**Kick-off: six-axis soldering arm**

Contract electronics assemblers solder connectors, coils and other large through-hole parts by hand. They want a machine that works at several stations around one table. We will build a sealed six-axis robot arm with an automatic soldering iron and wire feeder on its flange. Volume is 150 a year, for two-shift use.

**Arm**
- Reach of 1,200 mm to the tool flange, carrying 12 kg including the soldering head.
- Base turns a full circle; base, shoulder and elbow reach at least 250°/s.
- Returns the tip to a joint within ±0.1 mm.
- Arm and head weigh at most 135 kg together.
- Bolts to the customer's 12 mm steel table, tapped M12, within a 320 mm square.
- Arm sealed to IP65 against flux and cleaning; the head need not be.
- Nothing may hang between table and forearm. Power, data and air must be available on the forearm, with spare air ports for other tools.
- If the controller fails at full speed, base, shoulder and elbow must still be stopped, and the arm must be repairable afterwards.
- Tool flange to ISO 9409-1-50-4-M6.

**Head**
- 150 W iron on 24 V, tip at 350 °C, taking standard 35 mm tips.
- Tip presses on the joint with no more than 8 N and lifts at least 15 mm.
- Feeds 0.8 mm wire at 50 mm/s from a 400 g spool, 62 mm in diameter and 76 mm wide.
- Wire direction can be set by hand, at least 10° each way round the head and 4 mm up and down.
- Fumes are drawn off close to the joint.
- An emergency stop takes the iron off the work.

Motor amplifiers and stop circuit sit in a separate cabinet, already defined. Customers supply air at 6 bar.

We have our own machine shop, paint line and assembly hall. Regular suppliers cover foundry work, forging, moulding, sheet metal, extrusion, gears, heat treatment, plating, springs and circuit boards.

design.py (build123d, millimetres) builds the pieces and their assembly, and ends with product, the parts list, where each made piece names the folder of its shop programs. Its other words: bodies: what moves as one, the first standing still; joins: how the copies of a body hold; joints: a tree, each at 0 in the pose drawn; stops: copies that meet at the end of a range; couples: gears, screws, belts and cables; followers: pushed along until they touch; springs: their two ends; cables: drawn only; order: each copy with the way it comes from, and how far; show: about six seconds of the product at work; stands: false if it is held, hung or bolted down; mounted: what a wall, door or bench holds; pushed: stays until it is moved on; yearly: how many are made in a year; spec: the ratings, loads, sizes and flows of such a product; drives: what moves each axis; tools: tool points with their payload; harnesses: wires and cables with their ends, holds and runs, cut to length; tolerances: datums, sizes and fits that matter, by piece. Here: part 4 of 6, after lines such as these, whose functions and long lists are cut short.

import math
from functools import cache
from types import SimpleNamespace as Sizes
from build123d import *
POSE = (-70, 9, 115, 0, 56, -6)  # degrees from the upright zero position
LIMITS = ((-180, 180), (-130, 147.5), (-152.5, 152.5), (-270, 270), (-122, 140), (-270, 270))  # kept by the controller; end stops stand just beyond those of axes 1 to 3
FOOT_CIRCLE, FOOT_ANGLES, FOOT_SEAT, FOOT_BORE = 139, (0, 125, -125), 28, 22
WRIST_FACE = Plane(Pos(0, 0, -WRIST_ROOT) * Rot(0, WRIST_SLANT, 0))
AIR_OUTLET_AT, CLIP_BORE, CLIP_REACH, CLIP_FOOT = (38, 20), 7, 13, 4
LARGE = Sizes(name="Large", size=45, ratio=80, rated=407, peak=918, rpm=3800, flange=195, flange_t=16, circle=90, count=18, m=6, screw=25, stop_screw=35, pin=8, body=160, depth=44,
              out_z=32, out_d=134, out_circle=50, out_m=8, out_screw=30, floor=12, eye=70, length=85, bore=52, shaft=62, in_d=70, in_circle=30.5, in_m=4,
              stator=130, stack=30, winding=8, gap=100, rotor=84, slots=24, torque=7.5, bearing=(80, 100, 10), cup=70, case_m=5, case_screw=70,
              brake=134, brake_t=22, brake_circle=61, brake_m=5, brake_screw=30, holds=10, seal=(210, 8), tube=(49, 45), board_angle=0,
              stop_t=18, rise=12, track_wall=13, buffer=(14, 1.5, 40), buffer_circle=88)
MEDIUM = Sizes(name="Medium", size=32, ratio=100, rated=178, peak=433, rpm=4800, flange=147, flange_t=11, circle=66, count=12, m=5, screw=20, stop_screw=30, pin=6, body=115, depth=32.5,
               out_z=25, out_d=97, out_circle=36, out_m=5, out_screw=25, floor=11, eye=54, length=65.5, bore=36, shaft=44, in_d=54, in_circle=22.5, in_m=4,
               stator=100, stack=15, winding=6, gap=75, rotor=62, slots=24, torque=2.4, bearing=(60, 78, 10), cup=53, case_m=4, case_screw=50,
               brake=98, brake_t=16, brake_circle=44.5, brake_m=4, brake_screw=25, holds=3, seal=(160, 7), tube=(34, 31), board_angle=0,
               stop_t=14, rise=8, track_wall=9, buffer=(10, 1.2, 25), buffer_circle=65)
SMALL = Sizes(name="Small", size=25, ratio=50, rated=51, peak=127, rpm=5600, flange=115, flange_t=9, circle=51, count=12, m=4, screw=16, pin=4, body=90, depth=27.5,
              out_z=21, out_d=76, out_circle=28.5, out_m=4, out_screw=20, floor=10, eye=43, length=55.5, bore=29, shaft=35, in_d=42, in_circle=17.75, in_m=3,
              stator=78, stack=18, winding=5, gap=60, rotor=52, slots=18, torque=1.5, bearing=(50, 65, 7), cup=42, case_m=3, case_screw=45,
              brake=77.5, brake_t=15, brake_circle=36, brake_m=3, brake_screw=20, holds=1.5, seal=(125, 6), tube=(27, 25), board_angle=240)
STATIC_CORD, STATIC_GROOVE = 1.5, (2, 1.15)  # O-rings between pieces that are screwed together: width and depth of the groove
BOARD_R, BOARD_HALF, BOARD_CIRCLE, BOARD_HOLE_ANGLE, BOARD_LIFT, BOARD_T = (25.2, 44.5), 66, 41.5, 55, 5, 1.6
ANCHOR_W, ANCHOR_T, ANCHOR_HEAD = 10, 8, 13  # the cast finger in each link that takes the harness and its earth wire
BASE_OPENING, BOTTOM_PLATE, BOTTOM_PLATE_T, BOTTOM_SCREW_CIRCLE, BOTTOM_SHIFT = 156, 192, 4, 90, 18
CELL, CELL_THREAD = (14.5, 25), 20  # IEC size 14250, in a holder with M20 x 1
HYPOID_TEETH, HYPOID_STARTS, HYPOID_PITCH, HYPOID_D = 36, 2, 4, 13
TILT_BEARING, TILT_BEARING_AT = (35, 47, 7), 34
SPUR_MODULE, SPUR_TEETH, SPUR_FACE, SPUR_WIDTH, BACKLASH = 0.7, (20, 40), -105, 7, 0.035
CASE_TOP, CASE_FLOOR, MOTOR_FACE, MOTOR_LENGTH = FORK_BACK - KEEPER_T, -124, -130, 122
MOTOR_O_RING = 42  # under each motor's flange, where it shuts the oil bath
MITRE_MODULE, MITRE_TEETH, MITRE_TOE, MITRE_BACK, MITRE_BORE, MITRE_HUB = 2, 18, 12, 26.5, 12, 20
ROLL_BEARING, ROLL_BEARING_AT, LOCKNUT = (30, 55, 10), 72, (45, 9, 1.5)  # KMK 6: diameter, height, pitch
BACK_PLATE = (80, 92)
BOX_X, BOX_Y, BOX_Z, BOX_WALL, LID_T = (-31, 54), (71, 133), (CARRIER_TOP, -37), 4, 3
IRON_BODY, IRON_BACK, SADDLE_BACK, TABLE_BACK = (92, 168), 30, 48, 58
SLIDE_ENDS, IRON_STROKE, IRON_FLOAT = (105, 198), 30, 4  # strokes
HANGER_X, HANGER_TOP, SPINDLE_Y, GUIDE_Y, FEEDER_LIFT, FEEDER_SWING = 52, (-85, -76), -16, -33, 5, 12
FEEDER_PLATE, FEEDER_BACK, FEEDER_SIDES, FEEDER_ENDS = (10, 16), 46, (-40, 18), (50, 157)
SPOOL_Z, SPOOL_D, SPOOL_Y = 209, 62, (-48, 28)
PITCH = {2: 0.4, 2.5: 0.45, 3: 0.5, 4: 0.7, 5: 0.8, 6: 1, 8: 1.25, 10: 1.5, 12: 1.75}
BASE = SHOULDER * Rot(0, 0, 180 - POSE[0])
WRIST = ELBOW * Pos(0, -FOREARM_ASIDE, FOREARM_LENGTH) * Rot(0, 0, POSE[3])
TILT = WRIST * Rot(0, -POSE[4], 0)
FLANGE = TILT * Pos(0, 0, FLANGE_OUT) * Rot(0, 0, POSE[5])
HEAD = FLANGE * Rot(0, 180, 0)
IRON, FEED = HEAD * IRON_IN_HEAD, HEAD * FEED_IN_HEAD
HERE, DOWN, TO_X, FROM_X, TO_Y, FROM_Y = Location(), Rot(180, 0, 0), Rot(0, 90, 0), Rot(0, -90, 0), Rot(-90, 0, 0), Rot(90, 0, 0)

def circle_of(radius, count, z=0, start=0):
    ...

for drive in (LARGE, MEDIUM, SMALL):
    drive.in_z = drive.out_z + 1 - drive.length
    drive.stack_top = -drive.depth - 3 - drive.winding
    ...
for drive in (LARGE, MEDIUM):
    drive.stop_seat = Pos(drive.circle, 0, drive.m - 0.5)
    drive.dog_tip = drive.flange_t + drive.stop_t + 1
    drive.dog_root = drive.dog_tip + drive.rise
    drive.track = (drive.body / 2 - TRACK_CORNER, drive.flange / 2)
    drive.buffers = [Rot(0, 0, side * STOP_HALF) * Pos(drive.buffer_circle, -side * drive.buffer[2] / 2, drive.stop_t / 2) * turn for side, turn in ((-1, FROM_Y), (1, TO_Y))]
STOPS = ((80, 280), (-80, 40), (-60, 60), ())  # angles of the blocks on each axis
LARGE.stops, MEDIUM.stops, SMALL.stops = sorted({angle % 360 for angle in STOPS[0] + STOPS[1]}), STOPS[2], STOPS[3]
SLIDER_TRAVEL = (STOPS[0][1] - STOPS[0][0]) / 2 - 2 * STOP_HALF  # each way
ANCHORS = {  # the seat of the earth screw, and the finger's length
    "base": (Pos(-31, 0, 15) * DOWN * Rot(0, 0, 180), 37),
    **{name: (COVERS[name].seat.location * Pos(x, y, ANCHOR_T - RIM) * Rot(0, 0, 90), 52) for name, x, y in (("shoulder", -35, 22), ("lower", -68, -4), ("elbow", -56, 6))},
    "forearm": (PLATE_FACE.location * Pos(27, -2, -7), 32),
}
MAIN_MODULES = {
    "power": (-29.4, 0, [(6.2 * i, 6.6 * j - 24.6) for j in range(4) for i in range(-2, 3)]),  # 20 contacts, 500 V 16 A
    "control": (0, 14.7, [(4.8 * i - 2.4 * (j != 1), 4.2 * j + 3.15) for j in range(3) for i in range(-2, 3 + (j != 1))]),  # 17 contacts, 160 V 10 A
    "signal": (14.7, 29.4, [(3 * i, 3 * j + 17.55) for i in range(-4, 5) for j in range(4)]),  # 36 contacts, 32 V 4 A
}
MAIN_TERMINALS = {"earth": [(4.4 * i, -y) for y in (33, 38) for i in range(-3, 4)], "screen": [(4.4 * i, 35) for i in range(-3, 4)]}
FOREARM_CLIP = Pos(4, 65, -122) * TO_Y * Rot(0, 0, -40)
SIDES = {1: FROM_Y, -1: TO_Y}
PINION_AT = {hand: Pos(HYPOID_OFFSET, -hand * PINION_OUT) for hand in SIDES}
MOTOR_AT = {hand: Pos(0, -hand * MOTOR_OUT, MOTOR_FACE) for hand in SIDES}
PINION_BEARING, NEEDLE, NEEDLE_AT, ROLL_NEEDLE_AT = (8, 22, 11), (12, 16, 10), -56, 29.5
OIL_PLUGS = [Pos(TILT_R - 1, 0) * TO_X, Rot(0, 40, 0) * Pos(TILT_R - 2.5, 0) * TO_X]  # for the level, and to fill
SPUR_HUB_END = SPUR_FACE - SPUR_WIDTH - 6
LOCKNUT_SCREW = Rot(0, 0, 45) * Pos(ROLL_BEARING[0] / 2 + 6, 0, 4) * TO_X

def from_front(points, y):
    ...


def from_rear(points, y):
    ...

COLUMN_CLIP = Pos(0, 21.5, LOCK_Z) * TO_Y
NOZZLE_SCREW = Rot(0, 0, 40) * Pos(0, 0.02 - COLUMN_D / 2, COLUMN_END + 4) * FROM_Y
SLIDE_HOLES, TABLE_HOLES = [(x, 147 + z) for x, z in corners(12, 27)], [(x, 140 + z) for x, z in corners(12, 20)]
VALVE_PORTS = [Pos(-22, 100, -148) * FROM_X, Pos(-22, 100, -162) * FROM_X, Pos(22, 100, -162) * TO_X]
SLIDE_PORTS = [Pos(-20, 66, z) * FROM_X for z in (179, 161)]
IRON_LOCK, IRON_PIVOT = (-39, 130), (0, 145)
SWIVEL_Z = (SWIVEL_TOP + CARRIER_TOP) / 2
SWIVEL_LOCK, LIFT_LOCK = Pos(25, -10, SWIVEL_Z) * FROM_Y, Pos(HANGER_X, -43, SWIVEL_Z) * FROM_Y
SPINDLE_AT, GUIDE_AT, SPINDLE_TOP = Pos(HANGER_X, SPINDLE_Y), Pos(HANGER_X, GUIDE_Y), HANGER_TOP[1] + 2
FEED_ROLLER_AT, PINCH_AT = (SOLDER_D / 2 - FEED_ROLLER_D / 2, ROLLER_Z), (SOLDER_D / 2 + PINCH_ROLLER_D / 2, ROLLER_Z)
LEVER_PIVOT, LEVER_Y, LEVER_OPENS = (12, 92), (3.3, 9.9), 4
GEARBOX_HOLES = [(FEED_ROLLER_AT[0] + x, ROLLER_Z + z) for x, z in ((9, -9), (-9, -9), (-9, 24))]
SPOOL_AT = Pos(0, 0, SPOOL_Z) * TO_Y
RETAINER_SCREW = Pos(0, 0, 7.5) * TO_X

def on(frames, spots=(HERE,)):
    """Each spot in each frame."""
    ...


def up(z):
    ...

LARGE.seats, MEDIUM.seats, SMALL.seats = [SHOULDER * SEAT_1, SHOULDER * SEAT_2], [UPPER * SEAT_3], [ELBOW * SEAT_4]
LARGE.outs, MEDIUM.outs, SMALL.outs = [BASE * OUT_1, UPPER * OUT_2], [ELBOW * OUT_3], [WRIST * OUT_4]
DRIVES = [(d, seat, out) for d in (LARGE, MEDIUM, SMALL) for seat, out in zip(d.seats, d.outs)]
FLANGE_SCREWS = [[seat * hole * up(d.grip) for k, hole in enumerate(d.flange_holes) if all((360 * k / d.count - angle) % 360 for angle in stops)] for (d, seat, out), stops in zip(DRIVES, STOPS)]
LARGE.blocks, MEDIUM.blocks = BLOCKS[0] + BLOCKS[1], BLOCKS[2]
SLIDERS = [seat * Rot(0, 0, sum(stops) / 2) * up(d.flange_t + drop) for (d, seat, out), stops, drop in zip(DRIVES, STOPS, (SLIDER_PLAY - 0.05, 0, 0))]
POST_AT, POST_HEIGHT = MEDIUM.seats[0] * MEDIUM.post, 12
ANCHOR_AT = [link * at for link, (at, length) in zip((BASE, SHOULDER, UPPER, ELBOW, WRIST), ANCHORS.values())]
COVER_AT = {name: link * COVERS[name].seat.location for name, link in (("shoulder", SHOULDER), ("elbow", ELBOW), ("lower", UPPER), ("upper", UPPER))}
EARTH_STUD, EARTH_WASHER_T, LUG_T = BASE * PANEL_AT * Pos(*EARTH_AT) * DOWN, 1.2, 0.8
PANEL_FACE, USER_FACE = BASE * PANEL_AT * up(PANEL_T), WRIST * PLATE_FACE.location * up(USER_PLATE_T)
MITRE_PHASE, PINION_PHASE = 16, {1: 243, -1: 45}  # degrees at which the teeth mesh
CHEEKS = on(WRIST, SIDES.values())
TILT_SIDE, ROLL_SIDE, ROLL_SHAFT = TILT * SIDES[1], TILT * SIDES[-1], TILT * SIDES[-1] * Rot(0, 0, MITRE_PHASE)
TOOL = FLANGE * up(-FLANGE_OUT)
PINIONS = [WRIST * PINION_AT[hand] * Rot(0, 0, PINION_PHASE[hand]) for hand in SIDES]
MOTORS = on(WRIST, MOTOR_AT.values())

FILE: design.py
def motor_pinion_at(hand):
    line = PINION_AT[hand].position - MOTOR_AT[hand].position
    angle = math.degrees(math.atan2(line.Y, line.X))
    return WRIST * MOTOR_AT[hand] * up(-MOTOR_FACE) * Rot(0, 0, angle + (angle + 180 - PINION_PHASE[hand]) * SPUR_TEETH[1] / SPUR_TEETH[0] - 180 / SPUR_TEETH[0])


MOTOR_PINIONS = [motor_pinion_at(hand) for hand in SIDES]
MITRE_ENDS, PINION_ENDS = on([ROLL_SHAFT, TOOL], [up(MITRE_TOE) * DOWN]), on(PINIONS, [up(SPUR_HUB_END) * DOWN])
LID_AT = HEAD * Pos(0, BOX_Y[0]) * FROM_Y
ROLLER, PINCH, LEVER = on(FEED, from_front([FEED_ROLLER_AT, PINCH_AT, LEVER_PIVOT], 0))
IRON_CLAMP = IRON * from_front([IRON_LOCK], 24)[0]
LOCKS = [IRON_CLAMP * up(10), HEAD * SWIVEL_LOCK, HEAD * LIFT_LOCK]
RETAINERS = [FEED * SPOOL_AT * up(SPOOL_Y[1] + 0.05) * Rot(0, 0, 100), FEED * SPOOL_AT * up(SPOOL_Y[0] - 0.05) * DOWN * Rot(0, 0, 62)]
CLIPS = [WRIST * FOREARM_CLIP, HEAD * COLUMN_CLIP]
HEATER_CABLE, SIGNAL_CABLE, HEAD_CABLE = 5, 3, 5.5  # diameters


# ---------------------------------------------------------------- bill of materials

YELLOW, GREY, BLACK, RED, BRIGHT, STEEL = "#f5a50a paint", "#8d8f92 paint", "#1c1c1e anodised aluminium", "#b0141e anodised aluminium", "aluminium", "bright steel"
CAST, ALLOY, HARD_ALLOY, SHEET = "aluminium A356", "aluminium 6061-T6", "aluminium 7075-T6", "aluminium 5052-H32"
PLAIN_STEEL, SHAFT_STEEL, GEAR_STEEL, STAINLESS = "steel C45", "alloy steel 42CrMo4", "case-hardening steel 16MnCr5", "stainless steel 303"
HARD_STAINLESS, SHEET_STEEL, HARD_PLATE, BRONZE = "stainless steel 420", "structural steel S355", "wear steel 450 HB", "phosphor bronze"


def spot(frame, x=0, y=0, z=0):
    return [round(v, 4) for v in (frame * Pos(x, y, z)).position]


def way(frame, x=0, y=0, z=1):
    return [round(v, 6) for v in (frame * Pos(x, y, z)).position - frame.position]


def threads(spots, m, length, male=False, pitch=None):
    return [{"male": male, "d": m, "pitch": pitch or PITCH[m], "from": spot(at), "to": spot(at, z=-length)} for at in spots]


def made(material, finish, *names, **more):
    return {name: {"folder": name.lower().replace(" ", "_"), "material": material, "finish": finish, **more} for name in names}


def bought(label, material, finish, grams, **more):
    return {"bought": label, "material": material, "finish": finish, "grams": grams, **more}


def standard(label, *names):
    return {name: {"bought": label} for name in names}


def stainless(label, *names):
    """Screws that show on the outside are of A2."""
    return {name: {"bought": label, "material": "stainless steel 304", "finish": STEEL} for name in names}


def bearing(name, label, grams):
    return {f"{name} {ring} ring": bought(label, "bearing steel 100Cr6", STEEL, round(grams * share)) for ring, share in (("inner", 0.35), ("outer", 0.65))}


def drive_pieces(d, reducer_grams, motor_grams, brake_grams, bearing_name, bearing_grams):
    n = d.name
    reducer = f"strain wave reducer, high-torque hollow unit {d.size} with crossed roller bearing, oil-filled, {d.ratio} to 1, {d.rated} N m, bore {d.bore}"
    motor = f"frameless servo motor {d.stator} x {d.stack}, bore {d.rotor}, {d.torque} N m, with a Micro-Fit socket on its leads"
    brake = f"spring-applied hollow-shaft brake {d.holds} N m, 24 V"
    code = "axial magnetic encoder ring, nonius tracks of 64 and 63 pole pairs, 1.5 mm poles"
    return {
        **made(SHAFT_STEEL, STEEL, f"{n} rotor shaft"), **made(PLAIN_STEEL, STEEL, f"{n} motor housing", f"{n} cable tube"), **made(HARD_PLATE, "zinc steel", f"{n} clamp ring"),
        f"{n} reducer housing": bought(reducer, "steel", "blackened steel", reducer_grams[0], threads=threads(on(circle_of(d.case_circle, 6, -d.depth, 30), [DOWN]), d.case_m, 11)),
        f"{n} reducer output": bought(reducer, "steel", STEEL, reducer_grams[1], threads=threads(circle_of(d.out_circle, 12, d.out_z, 15), d.out_m, d.out_thread)),
        f"{n} wave generator": bought(reducer, "steel", STEEL, reducer_grams[2], threads=threads(on(circle_of(d.in_circle, 6, d.in_z), [DOWN]), d.in_m, d.in_m + 2)),
        f"{n} stator": bought(motor, "electrical steel", "blackened steel", motor_grams[0]),
        f"{n} windings": bought(motor, "copper", "copper", motor_grams[1]),
        f"{n} motor socket": bought(motor, "PA6", "black plastic", 4),
        f"{n} rotor": bought(motor, "steel and NdFeB", "nickel", motor_grams[2]),
        f"{n} brake": bought(brake, "steel", "zinc steel", brake_grams, threads=threads(d.standoffs, 2.5, 7) + threads([d.post], 4, 7) if d.on_brake else []),
        f"{n} brake disc": bought(brake, "steel with friction lining", "dark grey paint", brake_grams // 15),
        f"{n} encoder ring": bought(f"{code}, on a hub for a bore of {d.cup}", "bonded ferrite on steel", "dark grey plastic", d.bearing[0] // 2),
        f"{n} joint ring": bought(f"{code}, on a hub for a shaft of {d.tube[0]}", "bonded ferrite on steel", "dark grey plastic", 65 - d.tube[0]),
        f"{n} lip seal": bought(f"rotary shaft seal {d.flange} x {d.seal[0]} x {d.seal[1]}", "rubber FKM", "black rubber", d.flange // 7),
        **bearing(f"{n} bearing", f"sealed ball bearing {bearing_name} 2RZ C3 with non-contact seals, " + " x ".join(map(str, d.bearing)), bearing_grams),
        **{f"{n} {use} screw": {"bought": f"ISO4762 M{m}x{length}"} for use, m, length in (
            ("rotor", d.in_m, 2 * d.in_m + 2), ("motor", d.case_m, d.case_screw), ("brake", d.brake_m, d.brake_screw), ("output", d.out_m, d.out_screw), ("flange", d.m, d.screw))},
        **{f"{n} {use} dowel": bought(f"diamond locating pin, straight, hardened, {d.pin} x {2 * d.pin}", "steel", STEEL, round(d.pin**3 / 100, 1)) for use in ("flange", "output")},
        **standard(f"ORING {d.o_ring}x{STATIC_CORD}", f"{n} O-ring"),
    }


def stop_pieces(d):
    n = d.name
    return {**made(PLAIN_STEEL, "blackened steel", f"{n} stop block"), **made("stainless steel 304", STEEL, f"{n} stop buffer"), **standard(f"ISO4762 M{d.m}x{d.stop_screw}", f"{n} stop screw"),
            f"{n} stop dowel": bought(f"hardened dowel pin ISO 8734 A, {d.pin} m6 x {2 * d.pin}", "bearing steel 100Cr6", STEEL, round(d.pin**3 / 82, 1))}


def fitting(label, m, length, grams, pitch=None, finish="nickel"):
    return bought(label, "brass", finish, grams, threads=threads([HERE], m, length, True, pitch))


def standoff(m, length):
    return bought(f"male-female hexagon standoff M{m} x {length} + 6", "brass", "nickel", round(m * m * length / 50, 1),
                  threads=threads([HERE], m, 6, True) + threads([up(length)], m, min(length - 1, 9)))


SERVO = "servo motor, frame 55, 0.8 N m, 6000 rpm, with flat, shaft seal, 24 V brake and self-powered multi-turn absolute encoder on RS-485"
AIR_SLIDE = "pneumatic slide table, cylinder bore 12, stroke 30, 6 bar, cushioned"
FEED_MOTOR = "worm gear motor 24 V 60 rpm, 0.3 N m, with encoder"
USER_PLUG = "M23 angled cable plug, 19 contacts"
CELL_HOLDER = "sealed panel holder M20 x 1 for one 14250 cell, with screw cap, sprung contacts and two solder tags"
PIECES = {
    **made(CAST, YELLOW, "Base", "Shoulder", "Upper arm", "Elbow", "Forearm", "Shoulder cover", "Lower arm cover", "Upper arm cover", "Elbow cover"),
    **made(CAST, GREY, "Fork"),
    **made("rubber NBR", "black rubber", "Shoulder cover seal", "Lower arm cover seal", "Upper arm cover seal", "Elbow cover seal", "Connector plate seal", "User plate seal"),
    **made(SHEET, BRIGHT, "Bottom plate", "Connector plate", "User plate"),
    **made(SHEET_STEEL, "zinc steel", "Cable bracket"),
    **made(SHEET, BLACK, "Controller lid"),
    **made("stainless steel 304", STEEL, "Shim"),
    **made("FR4", "green plastic", "Encoder board", "Controller board"),
    **made(ALLOY, BRIGHT, "Cheek cover", "Gear case", "Pinion spacer", "Column", "Clamp pad", "Iron top cap", "Swivel arm"),
    **made(HARD_ALLOY, BRIGHT, "Adapter"),
    **made(HARD_ALLOY, BLACK, "Tilt housing", "Nose", "Spool arm"),
    **made(ALLOY, BLACK, "Carrier", "Back plate", "Controller box", "Saddle", "Iron body", "Iron foot cap", "Feeder housing"),
    **made(ALLOY, RED, "Lock washer", "Spool retainer"),
    **made(SHAFT_STEEL, STEEL, "Tilt trunnion", "Roll trunnion", "Bearing keeper", "End washer", "Mitre washer"),
    **made(BRONZE, "bronze", "Sliding dog", "Medium sliding dog"),
    **made(GEAR_STEEL, STEEL, "Tilt wheel", "Roll wheel", "Tilt pinion", "Roll pinion", "Roll shaft", "Spur wheel", "Motor pinion"),
    **made(GEAR_STEEL, "blackened steel", "Feed roller"),
    **made(STAINLESS, STEEL, "Heater collar", "Tip sleeve", "Spindle collar", "Lever bush"),
    **made(HARD_STAINLESS, STEEL, "Nose ring", "Spool axle"),
    **made(HARD_STAINLESS, STEEL, "Tool flange", threads=threads([up(ROLL_BEARING_AT - 0.5)], ROLL_BEARING[0], LOCKNUT[1] - 0.5, True, LOCKNUT[2])),
    **made("PTFE", "white plastic", "Fume nozzle"),
    **made("spring steel", STEEL, "Tip force spring", "Pinch spring"),
    **made(ALLOY, BRIGHT, "Hanger", threads=threads([up(HANGER_TOP[1]) * SPINDLE_AT], 6, 9) + threads([up(HANGER_TOP[1]) * GUIDE_AT], 4, 9)),
    **made(SHAFT_STEEL, "nickel", "Guide rod", threads=threads([up(HANGER_TOP[0] + 8)], 4, 6.7, True)),
    **made(SHAFT_STEEL, "nickel", "Height knob", threads=threads([up(SPINDLE_TOP)], 6, 16, True)),
    **made(ALLOY, BRIGHT, "Feeder plate", threads=threads([up(59)], 5, 9)),
    **made(STAINLESS, STEEL, "Wire guide", threads=threads([up(FEEDER_ENDS[0] + 8)], 5, 6.7, True)),
    **made(ALLOY, BRIGHT, "Pinch lever", threads=threads(from_front([PINCH_AT], LEVER_Y[0]), 4, 6.6)),
    **made(STAINLESS, STEEL, "Thumb wheel", threads=threads([up(-3.6)], 4, 5.4, True)),
    **drive_pieces(LARGE, (6800, 2000, 860), (1150, 600, 520), 1250, 61816, 150),
    **drive_pieces(MEDIUM, (3060, 900, 400), (360, 260, 180), 500, 61812, 110),
    **drive_pieces(SMALL, (1428, 420, 200), (230, 120, 100), 250, 61810, 52),
    **stop_pieces(LARGE), **stop_pieces(MEDIUM),
    **bearing("Tilt bearing", "sealed ball bearing 61807, 35 x 47 x 7", 30),
    **bearing("Pinion bearing", "double-row angular contact ball bearing 30/8 C2, 8 x 22 x 11", 20),
    **bearing("Flange bearing", "crossed roller bearing 30 x 55 x 10", 120),
    **bearing("Cover bearing", "ball bearing 61809, 45 x 58 x 7", 40),
    **standard("BEARING 625", "Pinch roller inner ring", "Pinch roller outer ring"),
    **{f"{use} needle bearing": bought("drawn cup needle bearing HK1210, 12 x 16 x 10", "steel", STEEL, 5) for use in ("Roll", "Pinion")},
    "Thrust washer": bought("bronze thrust washer 12 x 20 x 1", BRONZE, "bronze", 2),  # lapped at assembly to the mitre gears' backlash
    "Mitre shim": bought("shim ring DIN 988, 12 x 18 x 0.3", "steel", STEEL, 0.3),
    "Pinion shim": bought("shim ring DIN 988, 16 x 22 x 0.3", "steel", STEEL, 0.4),
    "Mitre gear": bought("mitre gear, module 2, 18 teeth, hardened, lapped in pairs, bore 12 with keyway", "steel", "blackened steel", 42),
    "Mitre key": bought("parallel key DIN 6885 B, 4 x 4 x 12", "steel", STEEL, 1.5),
    "Flange locknut": bought("locknut KMK 6, M30 x 1.5, with locking insert", "steel", STEEL, 55,
                             threads=threads([up(LOCKNUT[1])], ROLL_BEARING[0], LOCKNUT[1], pitch=LOCKNUT[2]) + threads([LOCKNUT_SCREW * up(1.5)], 6, 7.5)),
    "Nose lip seal": bought("rotary shaft seal 18 x 30 x 7", "rubber FKM", "black rubber", 5),
    "Wrist seal": bought("O-ring 106 x 3", "rubber NBR", "black rubber", 3),
    "Tilt lip seal": bought("rotary shaft seal 35 x 43 x 3", "rubber FKM", "black rubber", 2),
    "Bottom O-ring": {"bought": "ORING 160x3"},
    "Cheek O-ring": {"bought": "ORING 85.3x1.5"},
    "Wrist motor O-ring": {"bought": f"ORING {MOTOR_O_RING}x{STATIC_CORD}"},
    "Nose O-ring": {"bought": "ORING 52.4x1.5"},
    "Nose ring O-ring": {"bought": "ORING 65.3x1.5"},
    "Flange O-ring": {"bought": "ORING 59.5x2"},
    "Encoder standoff": standoff(2.5, BOARD_LIFT), "Long encoder standoff": standoff(2.5, SMALL.lift), "Bracket post": standoff(4, POST_HEIGHT), "Controller standoff": standoff(3, 6),
    "Main socket": bought("heavy-duty bulkhead socket, size 16 B, with a frame of three modules: 20 contacts 500 V, 17 contacts 160 V, 36 contacts 32 V", "aluminium", GREY, 280),
    "Earth washer": bought("serrated lock washer DIN 6798 M4", "steel", "zinc steel", 0.2),
    "Brake release button": fitting("panel push button 12 mm, 24 V 2 A", 12, 12, 9, 1),
    "Cell holder": bought(CELL_HOLDER, "PA6", "black plastic", 9, threads=threads([HERE], CELL_THREAD, 8, True, 1) + threads([up(9)], CELL_THREAD, 6, True, 1)),
    "Cell holder cap": bought(CELL_HOLDER, "PA6", "black plastic", 3, threads=threads([up(9.5)], CELL_THREAD, 6.5, False, 1)),
    "Backup cell": bought("primary lithium cell ER14250, 3.6 V 1.2 Ah", "steel", "nickel", 9),  # two counters take 20 microamperes: six years without power
    "Air port": fitting("bulkhead union M10 x 1 for 4 mm tube, with cap for 10 bar", 10, 9, 17, 1),
    **{name: fitting("bulkhead union M10 x 1 for 4 mm tube", 10, 9, 15, 1) for name in ("Air inlet", "Air outlet")},
    "Cable clip": bought(f"cable clip for a {CLIP_BORE} mm bundle", "PA6", "black plastic", 2),
    "Extractor coupling": bought("push-in union for 8 mm tube, with lug", "PBT", "black plastic", 7),
    "Breather": fitting("breather M10 x 1", 10, 6, 12, 1, "black plastic"),

    "Data socket": fitting("M12 panel socket, D-coded, 4 contacts", 12, 8, 14, 1),  # IEC 61076-2-101: the pairs lie on 1 and 3, and on 2 and 4
    "Data socket cap": bought("protective cap M12", "TPE", "black plastic", 1),
    "User socket": bought("M23 flange socket, 19 contacts: 6, 12 and 19 for 1.5 mm2 and 10 A, 12 leading", "zinc", "nickel", 45, threads=threads([up(20)], 23, 11, True, 1)),
    "User plug": bought(USER_PLUG, "zinc", "nickel", 120, threads=threads([up(20)], 23, 10, False, 1)),
    "User plug gland": bought(USER_PLUG, "PA6", "black plastic", 10),
    "Oil plug": fitting("screw plug M6 with bonded seal", 6, 8, 3),
    "Wrist motor": bought(SERVO, "aluminium and steel", "black paint", 1150),
    "Wrist motor rotor": bought(SERVO, "steel", STEEL, 250),
    "Fume hose fitting": fitting("push-in fitting M10 x 1 for 8 mm tube", 10, 7, 9, 1),
    "Valve": bought("solenoid valve 5/2, M5, 24 V 1 W", "aluminium", "dark grey plastic", 70, threads=threads(VALVE_PORTS, 5, 5)),
    "Valve fitting": fitting("push-in fitting M5 for 4 mm tube", 5, 3.5, 4, finish="brass"),
    "Flow valve": fitting("one-way flow control fitting M5 for 4 mm tube", 5, 3.5, 7, finish="white plastic"),
    **{f"{name} gland": fitting(f"cable gland M8 for {d} mm cable", 8, 5, 6) for name, d in (("Heater", HEATER_CABLE), ("Signal", SIGNAL_CABLE))},
    "Supply gland": fitting(f"cable gland M12 x 1.5 for {HEAD_CABLE} mm cable", 12, 5, 12, 1.5),
    "Slide body": bought(AIR_SLIDE, "aluminium", BRIGHT, 290, threads=threads(from_rear(SLIDE_HOLES, BACK_PLATE[0]), 4, 8) + threads(SLIDE_PORTS, 5, 5)),
    "Slide table": bought(AIR_SLIDE, "steel", STEEL, 190, threads=threads(from_front(TABLE_HOLES, SADDLE_BACK), 4, 8)),
    "Stroke sensor": bought("reed cylinder switch for 4 mm slot, 5 to 24 V, with clamp", "PA6", "black plastic", 2),
    "Heater": bought("soldering heater 24 V 150 W with type K thermocouple and earthed sheath", "stainless steel 304", STEEL, 110, threads=threads([up(64)], 10, 12, True, 1) + threads([up(192)], 12, 7, True, 1)),
    "Heater plug": bought("M12 power plug for high temperature, angled, 5 contacts, two of them of type K alloys", "PEEK", "black plastic", 18, threads=threads([up(192)], 12, 7, False, 1)),
    "Tip": bought("soldering tip 1.2 mm, copper under 0.2 mm of iron, tinned, its shank chromed", "copper", "nickel", 7),
    "Feed motor": bought(FEED_MOTOR, "zinc and steel", "zinc steel", 160, threads=threads(from_front(GEARBOX_HOLES, FEEDER_PLATE[1] + 3), 3, 6)),
    "Feed motor shaft": bought(FEED_MOTOR, "steel", STEEL, 12),
    "Guide tube": bought("capillary tube 1.6 x 0.3 x 36", "stainless steel 304", STEEL, 0.3),
    "Wire sensor": bought("inductive ring sensor, bore 2.5, 24 V, open collector", "PBT", "white plastic", 8, threads=threads([up(115)], 6, 6, True)),
    "Spool": bought("solder wire SAC305, 0.8 mm, 400 g on its spool", "PS", "black plastic", 40),
    "Solder coil": bought("solder wire SAC305, 0.8 mm, 400 g on its spool", "tin", "zinc steel", 400),
    "Wing screw": bought("wing screw DIN 316 M4 x 20", "steel", "zinc steel", 4, threads=threads([HERE], 4, 20, True)),
    **standard("ISO7089 M4", "Pinch roller washer"),
    **standard("ISO2338 2x10", "Orientation pin"),
    **standard("ISO2338 3x10", "Swing pin"),
    **standard("ISO2338 4x12", "Gear case dowel"),
    **standard("ISO2338 5x8", "Roll wheel dowel"),
    **standard("ISO2338 5x30", "Tilt wheel dowel"),
    **standard("ISO2338 6x14", "Flange dowel", "Iron dowel"),
    **standard("ISO4026 M3x3", "Heater collar screw", "Spindle collar screw", "Nozzle screw"),
    **standard("ISO4026 M3x4", "Pinion set screw"),
    **standard("ISO4026 M3x5", "Spur set screw", "Feed roller screw"),
    **standard("ISO4026 M6x6", "Locknut set screw"),
    **stainless("ISO4026 M6x10", "Carrier set screw"),
    **standard("ISO4762 M2.5x5", "Encoder screw"),
    **stainless("ISO4762 M2.5x6", "User socket screw"),
    **standard("ISO4762 M3x5", "Controller board screw"),
    **stainless("ISO4762 M3x10", "Cheek screw", "Top cap screw", "Feed motor screw", "Spool arm screw"),
    **stainless("ISO4762 M3x12", "Lever screw"),
    **standard("ISO4762 M3x16", "Foot cap screw"),
    **standard("ISO4762 M3x20", "Trunnion screw"),
    **standard("ISO4762 M3x25", "Valve screw"),
    **standard("ISO4762 M3x35", "Nose screw"),
    **standard("ISO4762 M4x6", "Earth screw"),
    **standard("ISO4762 M4x8", "Main socket screw", "Bracket screw", "Roll wheel screw"),
    **standard("ISO4762 M4x10", "Link earth screw"),
    **standard("ISO4762 M4x12", "Slide screw", "Hanger screw"),
    **standard("ISO4762 M4x25", "Gear case screw"),
    **standard("ISO4762 M4x30", "Tilt wheel screw", "Box screw"),
    **stainless("ISO4762 M5x10", "Height lock screw"),
    **standard("ISO4762 M5x12", "Wrist motor screw", "Spool axle screw"),
    **stainless("ISO4762 M5x16", "Elbow cover screw", "Back plate screw"),
    **stainless("ISO4762 M5x25", "Swivel lock screw"),
    **stainless("ISO4762 M5x30", "Iron lock screw"),
    **stainless("ISO4762 M6x12", "Shoulder cover screw", "Column lock screw"),
    **stainless("ISO4762 M6x16", "Arm cover screw", "Adapter screw"),
    **stainless("ISO4762 M6x25", "Fork screw"),
    **stainless("ISO4762 M12x40", "Floor bolt"),
    **standard("ISO7380 M3x8", "Lid screw"),
    **stainless("ISO7380 M4x8", "User plate screw", "Coupling screw", "Clip screw"),
    **standard("ISO7380 M4x10", "End screw"),
    **stainless("ISO7380 M5x8", "Blanking screw"),
    **standard("ISO7380 M5x12", "Plate screw", "Mitre screw"),
}


# ---------------------------------------------------------------- bodies, joins and order of assembly


def each(name, count, lot=0):
    """One lot of a piece's copies."""
    return [f"{name}-{lot * count + k + 1}" for k in range(count)]


def one(*names, lot=0):
    return [f"{name}-{lot + 1}" for name in names]


def put(copies, frame=None, travel=40):
    """A step that brings the copies in along the frame's z."""
    return {"put": copies, "from": way(frame), "travel": travel} if frame is not None else {"put": copies}


def put_by(copies, frame, *moves):
    return {"put": copies, "path": [way(frame, *move) for move in moves]}


def group(name, steps, frame, travel):
    return [{"group": name, "steps": steps}, put(["@" + name], frame, travel)]


def hollow_joint(k):
    """The copies, joins and steps of axis k + 1."""
    (d, seat, out), lot = DRIVES[k], int(k == 1)
    below = seat * DOWN

    def own(*names, count=1):
        return [copy for name in names for copy in each(f"{d.name} {name}", count, lot)]

    stops = [Sizes(**{name: each(f"{d.name} stop {name}", count, 2 * lot + n) for name, count in (("block", 1), ("screw", 1), ("dowel", 2))}) for n in range(len(STOPS[k]))]
    slider, buffers = SLIDER_NAMES[k:k + 1], own("stop buffer", count=len(stops))
    flange = each(f"{d.name} flange screw", 2 * d.count)[lot * len(FLANGE_SCREWS[0]):][:len(FLANGE_SCREWS[k])]
    pins, stop_screws = [copy for stop in stops for copy in stop.dowel], own("stop screw", count=len(stops))
    standoffs = each("Encoder standoff", 2, k) if d.on_brake else each("Long encoder standoff", 2)
    rear = [own("brake screw", count=3), own("motor socket"), standoffs, each("Encoder board", 1, k), each("Encoder screw", 2, k)]
    bracket = one("Bracket post", "Cable bracket", "Bracket screw") if d is MEDIUM else []
    return Sizes(
        d=d, seat=seat, own=own, stops=stops, buffers=buffers, ring=own("clamp ring"), screws=own("output screw", count=12),
        fixed=own("reducer housing", "stator", "windings", "motor housing", "bearing outer ring", "brake", "flange dowel", "O-ring") + own("motor screw", count=6) + flange + sum(rear, [])
        + bracket + pins + stop_screws + own("stop block", count=len(stops)) + (slider + buffers) * (k > 0),
        rotor=own("wave generator", "rotor shaft", "rotor", "bearing inner ring", "brake disc", "encoder ring") + own("rotor screw", count=6),
        output=own("reducer output", "output dowel", "clamp ring", "cable tube", "joint ring", "lip seal") + own("output screw", count=12),
        joins=[*([*own(*pair), "glue"] for pair in (("stator", "motor housing"), ("rotor", "rotor shaft"), ("encoder ring", "rotor shaft"), ("motor socket", "motor housing"),
                                                    ("bearing outer ring", "motor housing"), ("cable tube", "reducer output"), ("joint ring", "cable tube"))),
               [*own("bearing inner ring", "rotor shaft"), "press"], *([copy, SKIRTS[k], "press"] for copy in own("output dowel", "lip seal")),
               *([pin, *own("reducer housing"), "press"] for pin in own("flange dowel") + pins), *([buffer, *slider, "glue"] for buffer in buffers)],
        drive=[put(own("reducer housing", "reducer output", "wave generator")), put(own("flange dowel"), below), *[put(pins, seat)] * bool(pins),
               *group(f"rotor {k + 1}", [put(own("rotor shaft")), put(own("rotor"), below, 90)], below, 30), put(own("rotor screw", count=6), below, 90),
               *group(f"stator {k + 1}", [put(own("motor housing")), put(own("stator", "windings"), seat, 70)], below, 100), put(own("motor screw", count=6), below, 80),
               put(own("bearing inner ring", "bearing outer ring"), below, 45), put(own("brake", "brake disc"), below), put(own("encoder ring"), below),
               *(put(copies, below) for copies in rear), put(own("cable tube"), seat, 190), put(own("joint ring"), below), *(put([copy], below, 20) for copy in bracket)],
        fixing=[put(flange, seat, 50), *(put(copies, seat, 50) for stop in stops for copies in (stop.block, stop.screw))],
        slider=[put(slider), *(put([buffer], SLIDERS[k] * d.buffers[n], 15) for n, buffer in enumerate(buffers))],
        link=[put([SKIRTS[k]]), put(own("output dowel"), below, 60), put(own("lip seal"), below, 40)])


def drive_steps(k, travel):
    joint = HOLLOW_JOINTS[k]
    return [put(joint.own("O-ring"), joint.seat), *group(f"drive {k + 1}", joint.drive, joint.seat, travel), *joint.fixing]


LINKS, SKIRTS = one("Shoulder", "Upper arm", "Elbow", "Forearm"), one("Base", "Upper arm", "Elbow", "Forearm")
SLIDER_NAMES = each("Sliding dog", 2) + one("Medium sliding dog")
J1, J2, J3, J4 = HOLLOW_JOINTS = [hollow_joint(k) for k in range(4)]
USER_FITTINGS = [*one("User socket", "Data socket", "Breather", "Air outlet"), *each("Air port", 4)]
PINION_NAMES = one("Tilt pinion", "Roll pinion")
EARTHING = [[f"Earth washer-{k + 2}", f"Link earth screw-{k + 1}"] for k in range(len(ANCHORS))]
MITRE = ("Mitre gear", "Mitre key", "Mitre washer", "Mitre screw")

BODIES = {
    "base": one("Base") + EARTHING[0] + J1.output,
    "sliding dog": one("Sliding dog") + J1.buffers,
    "shoulder": one("Shoulder", "Shoulder cover", "Shoulder cover seal") + each("Shoulder cover screw", 3) + EARTHING[1] + J1.fixed + J2.fixed,
    "upper arm": one("Upper arm", "Lower arm cover", "Upper arm cover", "Lower arm cover seal", "Upper arm cover seal") + each("Arm cover screw", 6) + EARTHING[2] + J2.output + J3.fixed,
    "elbow": one("Elbow", "Elbow cover", "Elbow cover seal") + each("Elbow cover screw", 3) + EARTHING[3] + J3.output + J4.fixed,
    "forearm": one("Forearm", "User plate", "User plate seal", "User plug", "User plug gland", "Data socket cap", "Fork", "Bearing keeper", "Wrist seal", "Gear case", "Cover bearing outer ring",
                   "Cable clip", "Clip screw")
    + [copy for count, names in ((2, ("Cheek cover", "Cheek O-ring", "Tilt bearing outer ring", "Tilt lip seal", "Pinion needle bearing", "Pinion spacer", "Pinion bearing outer ring",
                                      "Pinion shim", "Gear case dowel", "Wrist motor", "Wrist motor O-ring", "Oil plug")), (3, ("Blanking screw",)), (8, ("Wrist motor screw",)),
                                 (4, ("User plate screw", "User socket screw", "Fork screw", "Cheek screw", "Gear case screw"))) for name in names for copy in each(name, count)]
    + USER_FITTINGS + EARTHING[4] + J4.output,
    "tilt housing": one("Tilt housing", "Tilt trunnion", "Tilt wheel", "Roll trunnion", "Roll needle bearing", "Thrust washer", "Nose", "Nose O-ring", "Nose lip seal", "Nose ring",
                        "Nose ring O-ring", "Flange bearing outer ring")
    + each("Tilt wheel screw", 6) + each("Tilt wheel dowel", 2) + each("Trunnion screw", 8) + each("Nose screw", 6) + each("Tilt bearing inner ring", 2) + each("Shim", 2) + each("Oil plug", 2, 1),
    "head": one("Tool flange", "Flange O-ring", "Flange locknut", "Mitre shim", "Flange bearing inner ring", "Adapter", "Flange dowel", "Column", "Column lock screw", "Fume hose fitting",
                "Fume nozzle", "Nozzle screw", "Carrier", "Swing pin", "Back plate", "Valve", "Controller box", "Controller lid", "Controller board", "Heater gland", "Supply gland", "Slide body")
    + one("Locknut set screw", "Extractor coupling", "Coupling screw") + one(*MITRE, "Cable clip", "Clip screw", lot=1)
    + [copy for count, names in ((2, ("Carrier set screw", "Back plate screw", "Valve screw", "Box screw", "Flow valve", "Stroke sensor")), (3, ("Valve fitting", "Signal gland")),
                                 (4, ("Adapter screw", "Lid screw", "Controller standoff", "Controller board screw", "Slide screw"))) for name in names for copy in each(name, count)],
    **{f"rotor {k + 1}": joint.rotor for k, joint in enumerate(HOLLOW_JOINTS)},
    **{f"rotor {k + 5}": one("Wrist motor rotor", "Motor pinion", "Pinion set screw", lot=k) for k in range(2)},
    **{f"pinion {k + 5}": [PINION_NAMES[k], *one("Pinion bearing inner ring", "Spur wheel", "Spur set screw", "End washer", "End screw", lot=k)] for k in range(2)},
    "roll shaft": one("Roll shaft", "Roll wheel", "Cover bearing inner ring", *MITRE) + each("Roll wheel screw", 6) + each("Roll wheel dowel", 2) + ["Shim-3"],
    "iron": one("Slide table", "Saddle", "Iron dowel", "Iron body", "Clamp pad", "Lock washer", "Iron lock screw", "Iron top cap", "Iron foot cap", "Orientation pin", "Tip force spring")
    + each("Slide screw", 4, 1) + each("Top cap screw", 2) + each("Foot cap screw", 2),
    "heater": one("Heater", "Heater plug", "Heater collar", "Heater collar screw", "Tip", "Tip sleeve"),
    "swivel arm": one("Swivel arm", "Swivel lock screw", "Height lock screw") + ["Lock washer-2", "Lock washer-3"],
    "height knob": one("Height knob", "Spindle collar", "Spindle collar screw"),
    "feeder": one("Hanger", "Guide rod", "Feeder plate", "Feeder housing", "Feed motor", "Lever bush", "Lever screw", "Pinch spring", "Wire guide", "Guide tube", "Wire sensor", "Spool arm",
                  "Spool axle", "Spool axle screw") + each("Hanger screw", 2) + each("Feed motor screw", 3) + each("Spool arm screw", 4) + each("Spool retainer", 2)
    + each("Wing screw", 2) + ["Signal gland-4"],
    "feed roller": one("Feed motor shaft", "Feed roller", "Feed roller screw"),
    "pinch lever": one("Pinch lever", "Thumb wheel", "Pinch roller inner ring", "Pinch roller washer"),
    "pinch roller": one("Pinch roller outer ring"),
    "spool": one("Spool", "Solder coil"),
}

JOINS = [
    *(join for joint in HOLLOW_JOINTS for join in joint.joins),
    *([copy, "Fork-1", "press"] for name in ("Gear case dowel", "Tilt bearing outer ring", "Tilt lip seal", "Pinion needle bearing") for copy in each(name, 2)),
    *([*one("Motor pinion", "Wrist motor rotor", lot=k), "glue"] for k in range(2)), *([f"Spur wheel-{k + 1}", PINION_NAMES[k], "glue"] for k in range(2)),
    *([*one(*pair), "press"] for pair in (("Roll needle bearing", "Roll trunnion"), ("Flange dowel", "Adapter"), ("Swing pin", "Carrier"), ("Iron dowel", "Saddle"),
                                          ("Orientation pin", "Iron top cap"), ("Data socket cap", "Data socket"), ("Cover bearing inner ring", "Roll wheel"), ("Nose lip seal", "Nose"),
                                          ("Flange bearing inner ring", "Tool flange"))),
    *([copy, host, "press"] for name, host in (("Tilt wheel dowel", "Tilt trunnion-1"), ("Roll wheel dowel", "Roll shaft-1")) for copy in each(name, 2)),
    ["Mitre gear-1", "Roll shaft-1", "glue"], ["Mitre gear-2", "Tool flange-1", "glue"], ["Guide tube-1", "Wire guide-1", "glue"],
    *([copy, "Slide body-1", "clamp"] for copy in each("Stroke sensor", 2)),
]


def cover_steps(name, piece, screws):
    return [put(copies, COVER_AT[name], 60) for copies in (one(piece + " seal"), one(piece), screws)]


def retainer_steps(k):
    return group(f"retainer {k + 1}", [put(one("Spool retainer", lot=k)), put(one("Wing screw", lot=k), RETAINERS[k] * RETAINER_SCREW)], HEAD * FROM_Y, 150)


REAR, OUTWARD = WRIST * DOWN, WRIST * WRIST_FACE.location
WRIST_STEPS = [
    put(one("Fork")), put(each("Gear case dowel", 2), REAR),
    *(step for k in range(2) for step in (
        put(one("Tilt lip seal", lot=k), CHEEKS[k]), put(one("Tilt bearing inner ring", "Tilt bearing outer ring", lot=k), CHEEKS[k]), put(one("Pinion shim", lot=k), REAR),
        *group(f"pinion {k + 5}", [put([PINION_NAMES[k]]), put(one("Pinion needle bearing", lot=k), REAR, 80), put(one("Pinion spacer", lot=k), REAR, 70),
                                   put(one("Pinion bearing inner ring", "Pinion bearing outer ring", lot=k), REAR)], REAR, 90))),
    put(one("Bearing keeper"), REAR), put(each("Spur wheel", 2), REAR),
    *(put(one("Spur set screw", lot=k), PINIONS[k] * TO_X, 15) for k in range(2)), put(each("End washer", 2), REAR), put(each("End screw", 2), REAR),
    *group("gear case", [put(one("Gear case")), put(one("Wrist seal"), WRIST)], REAR, 40), put(each("Gear case screw", 4), REAR), put(each("Wrist motor O-ring", 2), REAR),
    *(step for k in range(2) for step in group(f"motor {k + 5}", [put(one("Wrist motor", "Wrist motor rotor", lot=k)), put(one("Motor pinion", lot=k), WRIST),
                                                                   put(one("Pinion set screw", lot=k), MOTOR_PINIONS[k] * TO_X)], REAR, 40)),
    put(each("Wrist motor screw", 8), REAR, 140),
    put(one("Tilt housing"), TILT, 130),
    *group("roll trunnion", [put(one("Roll trunnion")), put(one("Roll needle bearing"), ROLL_SIDE)], ROLL_SIDE, 40),
    put(each("Trunnion screw", 8), ROLL_SIDE),
    *group("roll shaft", [put(one("Roll shaft")), put(each("Roll wheel dowel", 2), ROLL_SIDE), put(["Shim-3"], ROLL_SIDE),
                          *group("roll wheel", [put(one("Roll wheel")), put(one("Cover bearing inner ring", "Cover bearing outer ring"), ROLL_SIDE)], ROLL_SIDE, 40),
                          put(each("Roll wheel screw", 6), ROLL_SIDE)], ROLL_SIDE, 60),
    *(put_by([copy], TILT, (0, -17, 0), (0, 0, 100)) for copy in one("Thrust washer", "Mitre gear")), *(put([copy], TILT_SIDE, 90) for copy in one(*MITRE[1:])),
    *(put([copy], TILT_SIDE) for copy in ("Shim-1", "Tilt trunnion-1", "Shim-2", "Tilt wheel-1")), put(each("Tilt wheel dowel", 2), TILT_SIDE), put(each("Tilt wheel screw", 6), TILT_SIDE),
    *group("nose", [put(one("Tool flange")), put(one("Flange O-ring"), TILT, 15), put(one("Nose ring"), TILT * DOWN, 90), put(one("Nose ring O-ring"), TILT * DOWN, 80),
                    put(one("Flange bearing inner ring", "Flange bearing outer ring"), TILT * DOWN, 80), put(one("Flange locknut"), TILT * DOWN, 70), put(one("Locknut set screw"), TOOL * LOCKNUT_SCREW),
                    *group("sealed nose", [put(one("Nose")), put(one("Nose lip seal", "Nose O-ring"), TILT * DOWN, 15)], TILT * DOWN, 90),
                    *(put([copy], TILT * DOWN) for copy in one("Mitre shim") + one(*MITRE, lot=1))], TILT, 70),
    put(each("Nose screw", 6), TILT), put(each("Oil plug", 2), WRIST * FROM_X), *(put([copy], TILT * at) for copy, at in zip(each("Oil plug", 2, 1), OIL_PLUGS)),
    *(step for k in range(2) for step in (*group(f"cheek {k + 1}", [put(one("Cheek cover", lot=k)), put(one("Cheek O-ring", lot=k), CHEEKS[k] * DOWN, 10)], CHEEKS[k], 20),
                                          put(each("Cheek screw", 2, k), CHEEKS[k]))),
]

FRONT, BEHIND = HEAD * FROM_Y, HEAD * TO_Y
IRON_STEPS = [
    put(one("Iron body")),
    *group("heater", [put(one("Iron top cap")), put(one("Orientation pin"), IRON), put(one("Heater"), IRON, 150), put(one("Tip force spring"), IRON * DOWN, 140),
                      put(one("Heater collar"), IRON * DOWN, 110), put(one("Heater collar screw"), IRON * TO_X)], IRON, 140),
    put(each("Top cap screw", 2), IRON), put(one("Iron foot cap"), IRON * DOWN, 70), put(each("Foot cap screw", 2), IRON * DOWN),
    put(one("Tip"), IRON * DOWN), put(one("Tip sleeve"), IRON * DOWN, 70), put(one("Heater plug"), IRON),
]
FEEDER_STEPS = [
    put(one("Feeder housing")), put(one("Feed motor", "Feed motor shaft"), BEHIND, 60), put(one("Feeder plate"), FRONT), put(each("Feed motor screw", 3), FRONT),
    put(["Signal gland-4"], FEED * FROM_X), put(one("Feed roller"), FRONT), put(one("Feed roller screw"), FEED * TO_X),
    put(one("Pinch spring"), FEED * TO_X), put(one("Pinch lever"), FEED * TO_X),
    *(put(one(*names), FRONT) for names in (["Lever bush"], ["Lever screw"], ["Pinch roller washer"], ["Pinch roller inner ring", "Pinch roller outer ring"], ["Thumb wheel"])),
    put(one("Wire guide"), FEED * DOWN), put(one("Guide tube"), FEED * DOWN), put(one("Wire sensor"), FEED, 60),
    put(one("Spool arm"), BEHIND), put(each("Spool arm screw", 4), BEHIND), put(one("Spool axle"), FRONT), put(one("Spool axle screw"), BEHIND),
    *group("adjuster", [put(one("Swivel arm")), put(one("Height knob", "Guide rod"), HEAD * DOWN, 50), put(one("Spindle collar"), HEAD), put(one("Spindle collar screw"), HEAD * TO_X),
                        put(one("Hanger"), HEAD, 90), put(["Lock washer-2", "Lock washer-3"], FRONT), put(one("Swivel lock screw", "Height lock screw"), FRONT)], FRONT, 110),
    put(each("Hanger screw", 2), FRONT, 60),
]
CARRIER_STEPS = [
    put(one("Carrier")), put(one("Swing pin"), HEAD), put(one("Back plate"), BEHIND), put(each("Back plate screw", 2), BEHIND),
    put(one("Valve"), BEHIND), put(each("Valve screw", 2), BEHIND), *(put([f"Valve fitting-{k + 1}"], HEAD * at) for k, at in enumerate(VALVE_PORTS)),
    put(one("Slide body", "Slide table"), FRONT), put(each("Slide screw", 4), BEHIND), put(each("Flow valve", 2) + each("Stroke sensor", 2), IRON * FROM_X),
    put(one("Saddle"), FRONT), put(each("Slide screw", 4, 1) + one("Iron dowel"), FRONT),
    *group("controller", [put(one("Controller box")), *(put(copies, FRONT, 80) for copies in (each("Controller standoff", 4), one("Controller board"), each("Controller board screw", 4))),
                          put(one("Heater gland") + each("Signal gland", 2), HEAD * FROM_X), put(one("Supply gland", "Extractor coupling"), HEAD * TO_X),
                          put(one("Coupling screw"), HEAD * TO_X), put(["Signal gland-3"], HEAD * DOWN)], HEAD, 90),
    put(each("Box screw", 2), HEAD * DOWN, 70),
]
HEAD_STEPS = [
    *group("carrier", CARRIER_STEPS, HEAD, 10), {"group": "feeder", "steps": FEEDER_STEPS}, put_by(["@feeder"], HEAD, (0, 0, 6), (150, 0, 0)), put(one("Column"), HEAD, 120), put(each("Carrier set screw", 2), FRONT),
    put_by(one("Fume nozzle"), HEAD, (0, 0, -10), (0, -60, 0)), put(one("Nozzle screw"), HEAD * NOZZLE_SCREW, 20), put(one("Fume hose fitting"), HEAD * TO_X),
    *group("iron", IRON_STEPS, FRONT, 80), *(put([copy], FRONT) for copy in one("Clamp pad", "Lock washer", "Iron lock screw")),
]
ORDER = [
    *J1.link, put(one("Connector plate seal"), PANEL_FACE, 60),
    *group("connector plate", [put(one("Connector plate")), put(one("Main socket", "Brake release button", "Air inlet", "Cell holder"), PANEL_FACE), put(each("Main socket screw", 4), PANEL_FACE),
                               put(one("Earth washer"), EARTH_STUD), put(one("Earth screw"), EARTH_STUD)], PANEL_FACE, 70),  # it comes with the harness on it
    put(each("Plate screw", 10)[6:], PANEL_FACE, 60), put(one("Backup cell"), PANEL_FACE, 70), put(one("Cell holder cap"), PANEL_FACE, 60),
    *group("dog 1", J1.slider, HERE, 60), *group("shoulder", [put(one("Shoulder")), *drive_steps(0, 180)], HERE, 80),
    put_by(J1.ring, BASE, (0, 0, -40), (2 * BOTTOM_SHIFT, 0, 0), (0, 0, -200)), put(J1.screws, DOWN, 230),
    *drive_steps(1, 180), *group("dog 2", J2.slider, J2.seat, 40), *group("upper arm", J2.link, J2.seat, 180), put(J2.ring, J2.seat, 130), put(J2.screws, J2.seat, 130),
    *drive_steps(2, 140), *group("dog 3", J3.slider, J3.seat, 40), *group("elbow", J3.link, J3.seat, 130), put(J3.ring, J3.seat, 140), put(J3.screws, J3.seat, 140),
    *drive_steps(3, 120), *group("forearm", J4.link, J4.seat, 120), put(J4.ring, J4.seat, 330), put(J4.screws, J4.seat, 330),
    *(put([copy], at, 30) for copies, at in zip(EARTHING, ANCHOR_AT) for copy in copies),
    *group("wrist", WRIST_STEPS, WRIST, 210),
    put(each("Fork screw", 2), OUTWARD), put(each("Fork screw", 2, 1), OUTWARD * DOWN, 70),
    put(one("User plate seal"), USER_FACE),
    *group("user plate", [put(one("User plate")), put(USER_FITTINGS, USER_FACE), put(each("User socket screw", 4) + one("Data socket cap"), USER_FACE)], USER_FACE, 30),
    put(each("User plate screw", 4) + one("User plug", "User plug gland"), USER_FACE), put(each("Blanking screw", 3), WRIST * TO_X),
    put(one("Bottom O-ring"), DOWN), put(one("Bottom plate"), DOWN), put(each("Plate screw", 6), DOWN),
    *cover_steps("shoulder", "Shoulder cover", each("Shoulder cover screw", 3)), *cover_steps("lower", "Lower arm cover", each("Arm cover screw", 3)),
    *cover_steps("upper", "Upper arm cover", each("Arm cover screw", 3, 1)), *cover_steps("elbow", "Elbow cover", each("Elbow cover screw", 3)),
    *(put_by([copy], BASE * Rot(0, 0, angle), (0, 0, 100), (150, 0, 0)) for copy, angle in zip(each("Floor bolt", 3), FOOT_ANGLES)),
    *group("adapter", [put(one("Adapter")), put(one("Flange dowel"), HEAD)], FLANGE, 20), put(each("Adapter screw", 4), FLANGE, 70),
    *group("head", HEAD_STEPS, FLANGE, 40), put(one("Column lock screw"), FRONT),
    *(put([copy], CLIPS[0], 20) for copy in one("Cable clip", "Clip screw")),
    *(put_by([copy], HEAD, (0, 20, 0), (0, 0, 20), (-150, 0, 0)) for copy in one("Cable clip", "Clip screw", lot=1)),  # in over the air slide
    put_by(one("Controller lid"), HEAD, (0, -3, 0), (0, 0, 45), (150, 0, 0)), put(each("Lid screw", 4), FRONT, 12),
    *retainer_steps(0), put(one("Spool", "Solder coil"), FRONT, 130), *retainer_steps(1),
]

# ---------------------------------------------------------------- joints and drives

CHAIN = ["base", "shoulder", "upper arm", "elbow", "forearm", "tilt housing", "head"]
AXES = [J1.seat * DOWN, J2.seat, J3.seat * DOWN, J4.seat, TILT_SIDE, FLANGE]
SPEEDS = (330, 340, 420, 540, 475, 760)  # degrees a second; the input speed of the reducers holds axes 1 to 3 to about 285
EFFICIENCY = 0.7
WRIST_RATIO = HYPOID_TEETH // HYPOID_STARTS


def joint(name, fixed, moves, frame, kind="hinge", **more):
    return {"name": name, "type": kind, "on": fixed, "moves": moves, "at": spot(frame), "axis": way(frame), **more}


JOINTS = [
    *(joint(f"j{k + 1}", CHAIN[k], CHAIN[k + 1], AXES[k], range=[limit - POSE[k] for limit in LIMITS[k]]) for k in range(6)),
    joint("rotor 1", "shoulder", "rotor 1", J1.seat),
    *(joint(f"rotor {k + 1}", CHAIN[k], f"rotor {k + 1}", AXES[k]) for k in range(1, 4)),
    *(joint(f"rotor {k + 5}", "forearm", f"rotor {k + 5}", MOTORS[k]) for k in range(2)),
    *(joint(f"pinion {k + 5}", "forearm", f"pinion {k + 5}", PINIONS[k] * up(NEEDLE_AT)) for k in range(2)),
    joint("roll shaft", "tilt housing", "roll shaft", ROLL_SIDE * up(TILT_BEARING_AT)),
    joint("sliding dog", "shoulder", "sliding dog", SLIDERS[0], range=[-SLIDER_TRAVEL, SLIDER_TRAVEL]),
    joint("iron stroke", "head", "iron", IRON * Pos(0, TABLE_BACK, 150), "slide", range=[0, IRON_STROKE]),
    joint("tip float", "iron", "heater", IRON * up(150), "slide", range=[0, IRON_FLOAT]),
    joint("feeder swing", "head", "swivel arm", HEAD * up(SWIVEL_Z), range=[-FEEDER_SWING, FEEDER_SWING], holds_by=["Swivel arm-1", "Column-1"]),
    joint("height knob", "swivel arm", "height knob", HEAD * SPINDLE_AT * up(SWIVEL_Z), range=[-360 * FEEDER_LIFT, 360 * FEEDER_LIFT]),
    joint("feeder height", "swivel arm", "feeder", HEAD * GUIDE_AT * up(SWIVEL_Z), "slide", range=[-FEEDER_LIFT, FEEDER_LIFT], holds_by=["Height lock screw-1", "Guide rod-1"]),
    joint("wire feed", "feeder", "feed roller", ROLLER),
    joint("pinch lever", "feeder", "pinch lever", LEVER, range=[0, LEVER_OPENS]),
    joint("pinch roller", "pinch lever", "pinch roller", PINCH),
    joint("spool", "feeder", "spool", FEED * SPOOL_AT),
]
COUPLES = [
    *({"follows": f"rotor {k + 1}", "drive": f"j{k + 1}", "ratio": -j.d.ratio, "between": j.own("wave generator", "reducer output"), "unit": True} for k, j in enumerate(HOLLOW_JOINTS)),
    {"follows": "pinion 5", "drive": "j5", "ratio": WRIST_RATIO, "between": one("Tilt pinion", "Tilt wheel")},
    {"follows": "roll shaft", "drive": "j6", "ratio": -1, "between": each("Mitre gear", 2)},
    {"follows": "pinion 6", "drive": "roll shaft", "ratio": WRIST_RATIO, "between": one("Roll pinion", "Roll wheel")},  # it also turns with axis 5, by -WRIST_RATIO
    *({"follows": f"rotor {k + 5}", "drive": f"pinion {k + 5}", "ratio": -SPUR_TEETH[1] / SPUR_TEETH[0], "between": one("Motor pinion", "Spur wheel", lot=k)} for k in range(2)),
    {"follows": "feeder height", "drive": "height knob", "ratio": -PITCH[6] / 360, "between": one("Hanger", "Height knob")},
    {"follows": "pinch roller", "drive": "wire feed", "between": one("Pinch roller outer ring", "Feed roller"), "friction": True},  # through the solder wire between them
]
AXIS_DRIVES = [
    *({"joint": f"j{k + 1}", "by": j.own("stator", "rotor"), "rated": min(j.d.rated, round(j.d.torque * j.d.ratio * EFFICIENCY)), "peak": j.d.peak,
       "speed": min(SPEEDS[k], 6 * j.d.rpm // j.d.ratio), "brake": True} for k, j in enumerate(HOLLOW_JOINTS)),
    {"joint": "j5", "by": one("Wrist motor", "Wrist motor rotor"), "rated": 20, "peak": 58, "speed": SPEEDS[4], "brake": True},
    {"joint": "j6", "by": one("Wrist motor", "Wrist motor rotor", lot=1), "rated": 12, "peak": 30, "speed": SPEEDS[5], "brake": True, "with": "j5"},
    {"joint": "iron stroke", "by": one("Slide body", "Slide table"), "rated": 50, "peak": 68, "speed": 200},
    {"joint": "wire feed", "by": one("Feed motor", "Feed motor shaft"), "rated": 0.3, "peak": 0.8, "speed": 360},
]


# ---------------------------------------------------------------- wiring
# Supply rails. All come from the controller's cabinet through the main socket in the base:
#   motor phases, 400 V from one amplifier an axis: 6 A for axes 1 and 2, 3.5 A for 3 and 4, 2 A for 5 and 6 (ends m1 to m6)
#   brakes, 24 V 0.6 A each from the cabinet's safe outputs, on the motors' plugs; the button in the base frees the one that is selected
#   encoders, 5 V 0.2 A, each on wires of its own, which lose 0.15 V at most, and with its own screened RS-485 pair (ends e1 to e6)
#   a spare data line of two screened pairs, to the M12 socket on the forearm
#   head, 24 V 7 A, fused with 8 A in the cabinet, through the user socket to J1 of the controller board; RS-232 with its own ground, and ENABLE and READY, each in a screened cable
# The backup cell in the connector plate keeps the turn counters of axes 1 and 4 alive.
# The phases have a 500 V module of the main socket to themselves, and 600 V insulation.
# Earth goes from the socket's frame to the connector plate, to a screw in each casting, to each motor, and through the user socket and the controller board to the iron's tip.
# The controller board drives the heater (J2, 6.3 A, with its thermocouple), the valve (J4) and the feed motor (J5), and reads the stroke sensors (J3) and the wire sensor (J5).
# All but the heater hang on AUX, which is the 24 V behind a second fuse of 1.5 A.
# The stop button is on the cabinet: it takes the torque off, drops the brakes, and cuts the head's supply, so that the valve lifts the iron.


def end(copy, by, frame, row=(0, 1, 0), **more):
    return {"on": copy, "by": by, "at": spot(frame), "out": way(frame), "row": way(frame, *row), **more}


def tie(k, bundle, **more):
    """Under the cast finger of link k."""
    return {"tie": ["Base-1", *LINKS][k], "at": spot(ANCHOR_AT[k], ANCHOR_HEAD, 0, -ANCHOR_T - bundle / 2 - 0.2), "along": way(ANCHOR_AT[k], 1, 0, 0), **more}


def earth_lug(k, angle):
    return end(EARTHING[k][1], "ring M4", ANCHOR_AT[k] * up(EARTH_WASHER_T) * Rot(0, 0, angle + 90) * FROM_Y)


def through(joint):
    return [spot(joint.seat, z=joint.d.tube_end + 12), spot(joint.seat, z=joint.d.top - 8)]


def gland(copy, frame):
    return {"by": copy, "at": spot(frame, z=6), "along": way(frame)}


def led(frame, *points):
    return [spot(frame, *point) for point in points]


def screened(first, last, cores, area=0.05):
    """Miniature torsion cable: AWG30 or AWG28 cores, 0.6 or 0.7 across, under a served screen and an FEP jacket."""
    return {"kind": f"{'1x2' if len(cores) == 2 else 3}x{area} screened FEP robot cable", "d": {0.05: (1.8, 1.9), 0.08: (2, 2.1)}[area][len(cores) - 2], "from": first, "to": last,
            "cores": [[net, str(near), str(far), colour, 0.05] for net, colour, near, far in cores]}


MICRO_FIT_AMPS = 8.5  # of the contact for AWG18
PHASES, BRAKE_CORES = (("U", "brown"), ("V", "black"), ("W", "grey")), ((5, "BRAKE+", "orange"), (6, "BRAKE-", "violet"))
MOTOR_WIRES = (("AWG18", 6), ("AWG18", 6), ("AWG20", 3.5), ("AWG20", 3.5), ("AWG22", 2), ("AWG22", 2))
# The head's lines: net, colour, pin of the user socket, pin of the controller board. Of the M23 insert, 6, 12 and 19 are the large contacts, and 12 leads.
HEAD_SUPPLY, HEAD_EARTH, HEAD_AMPS = (("VIN", "red", 19, 1), ("GND", "blue", 6, 2)), ("PE", "green-yellow", 12, 7), 6.8
HEAD_SIGNALS = ((("TXD", "white", 1, 3), ("RXD", "green", 2, 4), ("SGND", "brown", 3, 8)), (("ENABLE", "yellow", 4, 5), ("READY", "grey", 5, 6)))
USER_PINS = [*circle_of(6.8, 12, -5, 30), *circle_of(3.6, 6, -5, 30), up(-5)]
ENCODERS = [f"e{k + 1}" for k in range(6)]
MAIN_PINS = {f"{name} {k + 1}": at for name, contacts in [*((name, module[2]) for name, module in MAIN_MODULES.items()), *MAIN_TERMINALS.items()] for k, at in enumerate(contacts)}
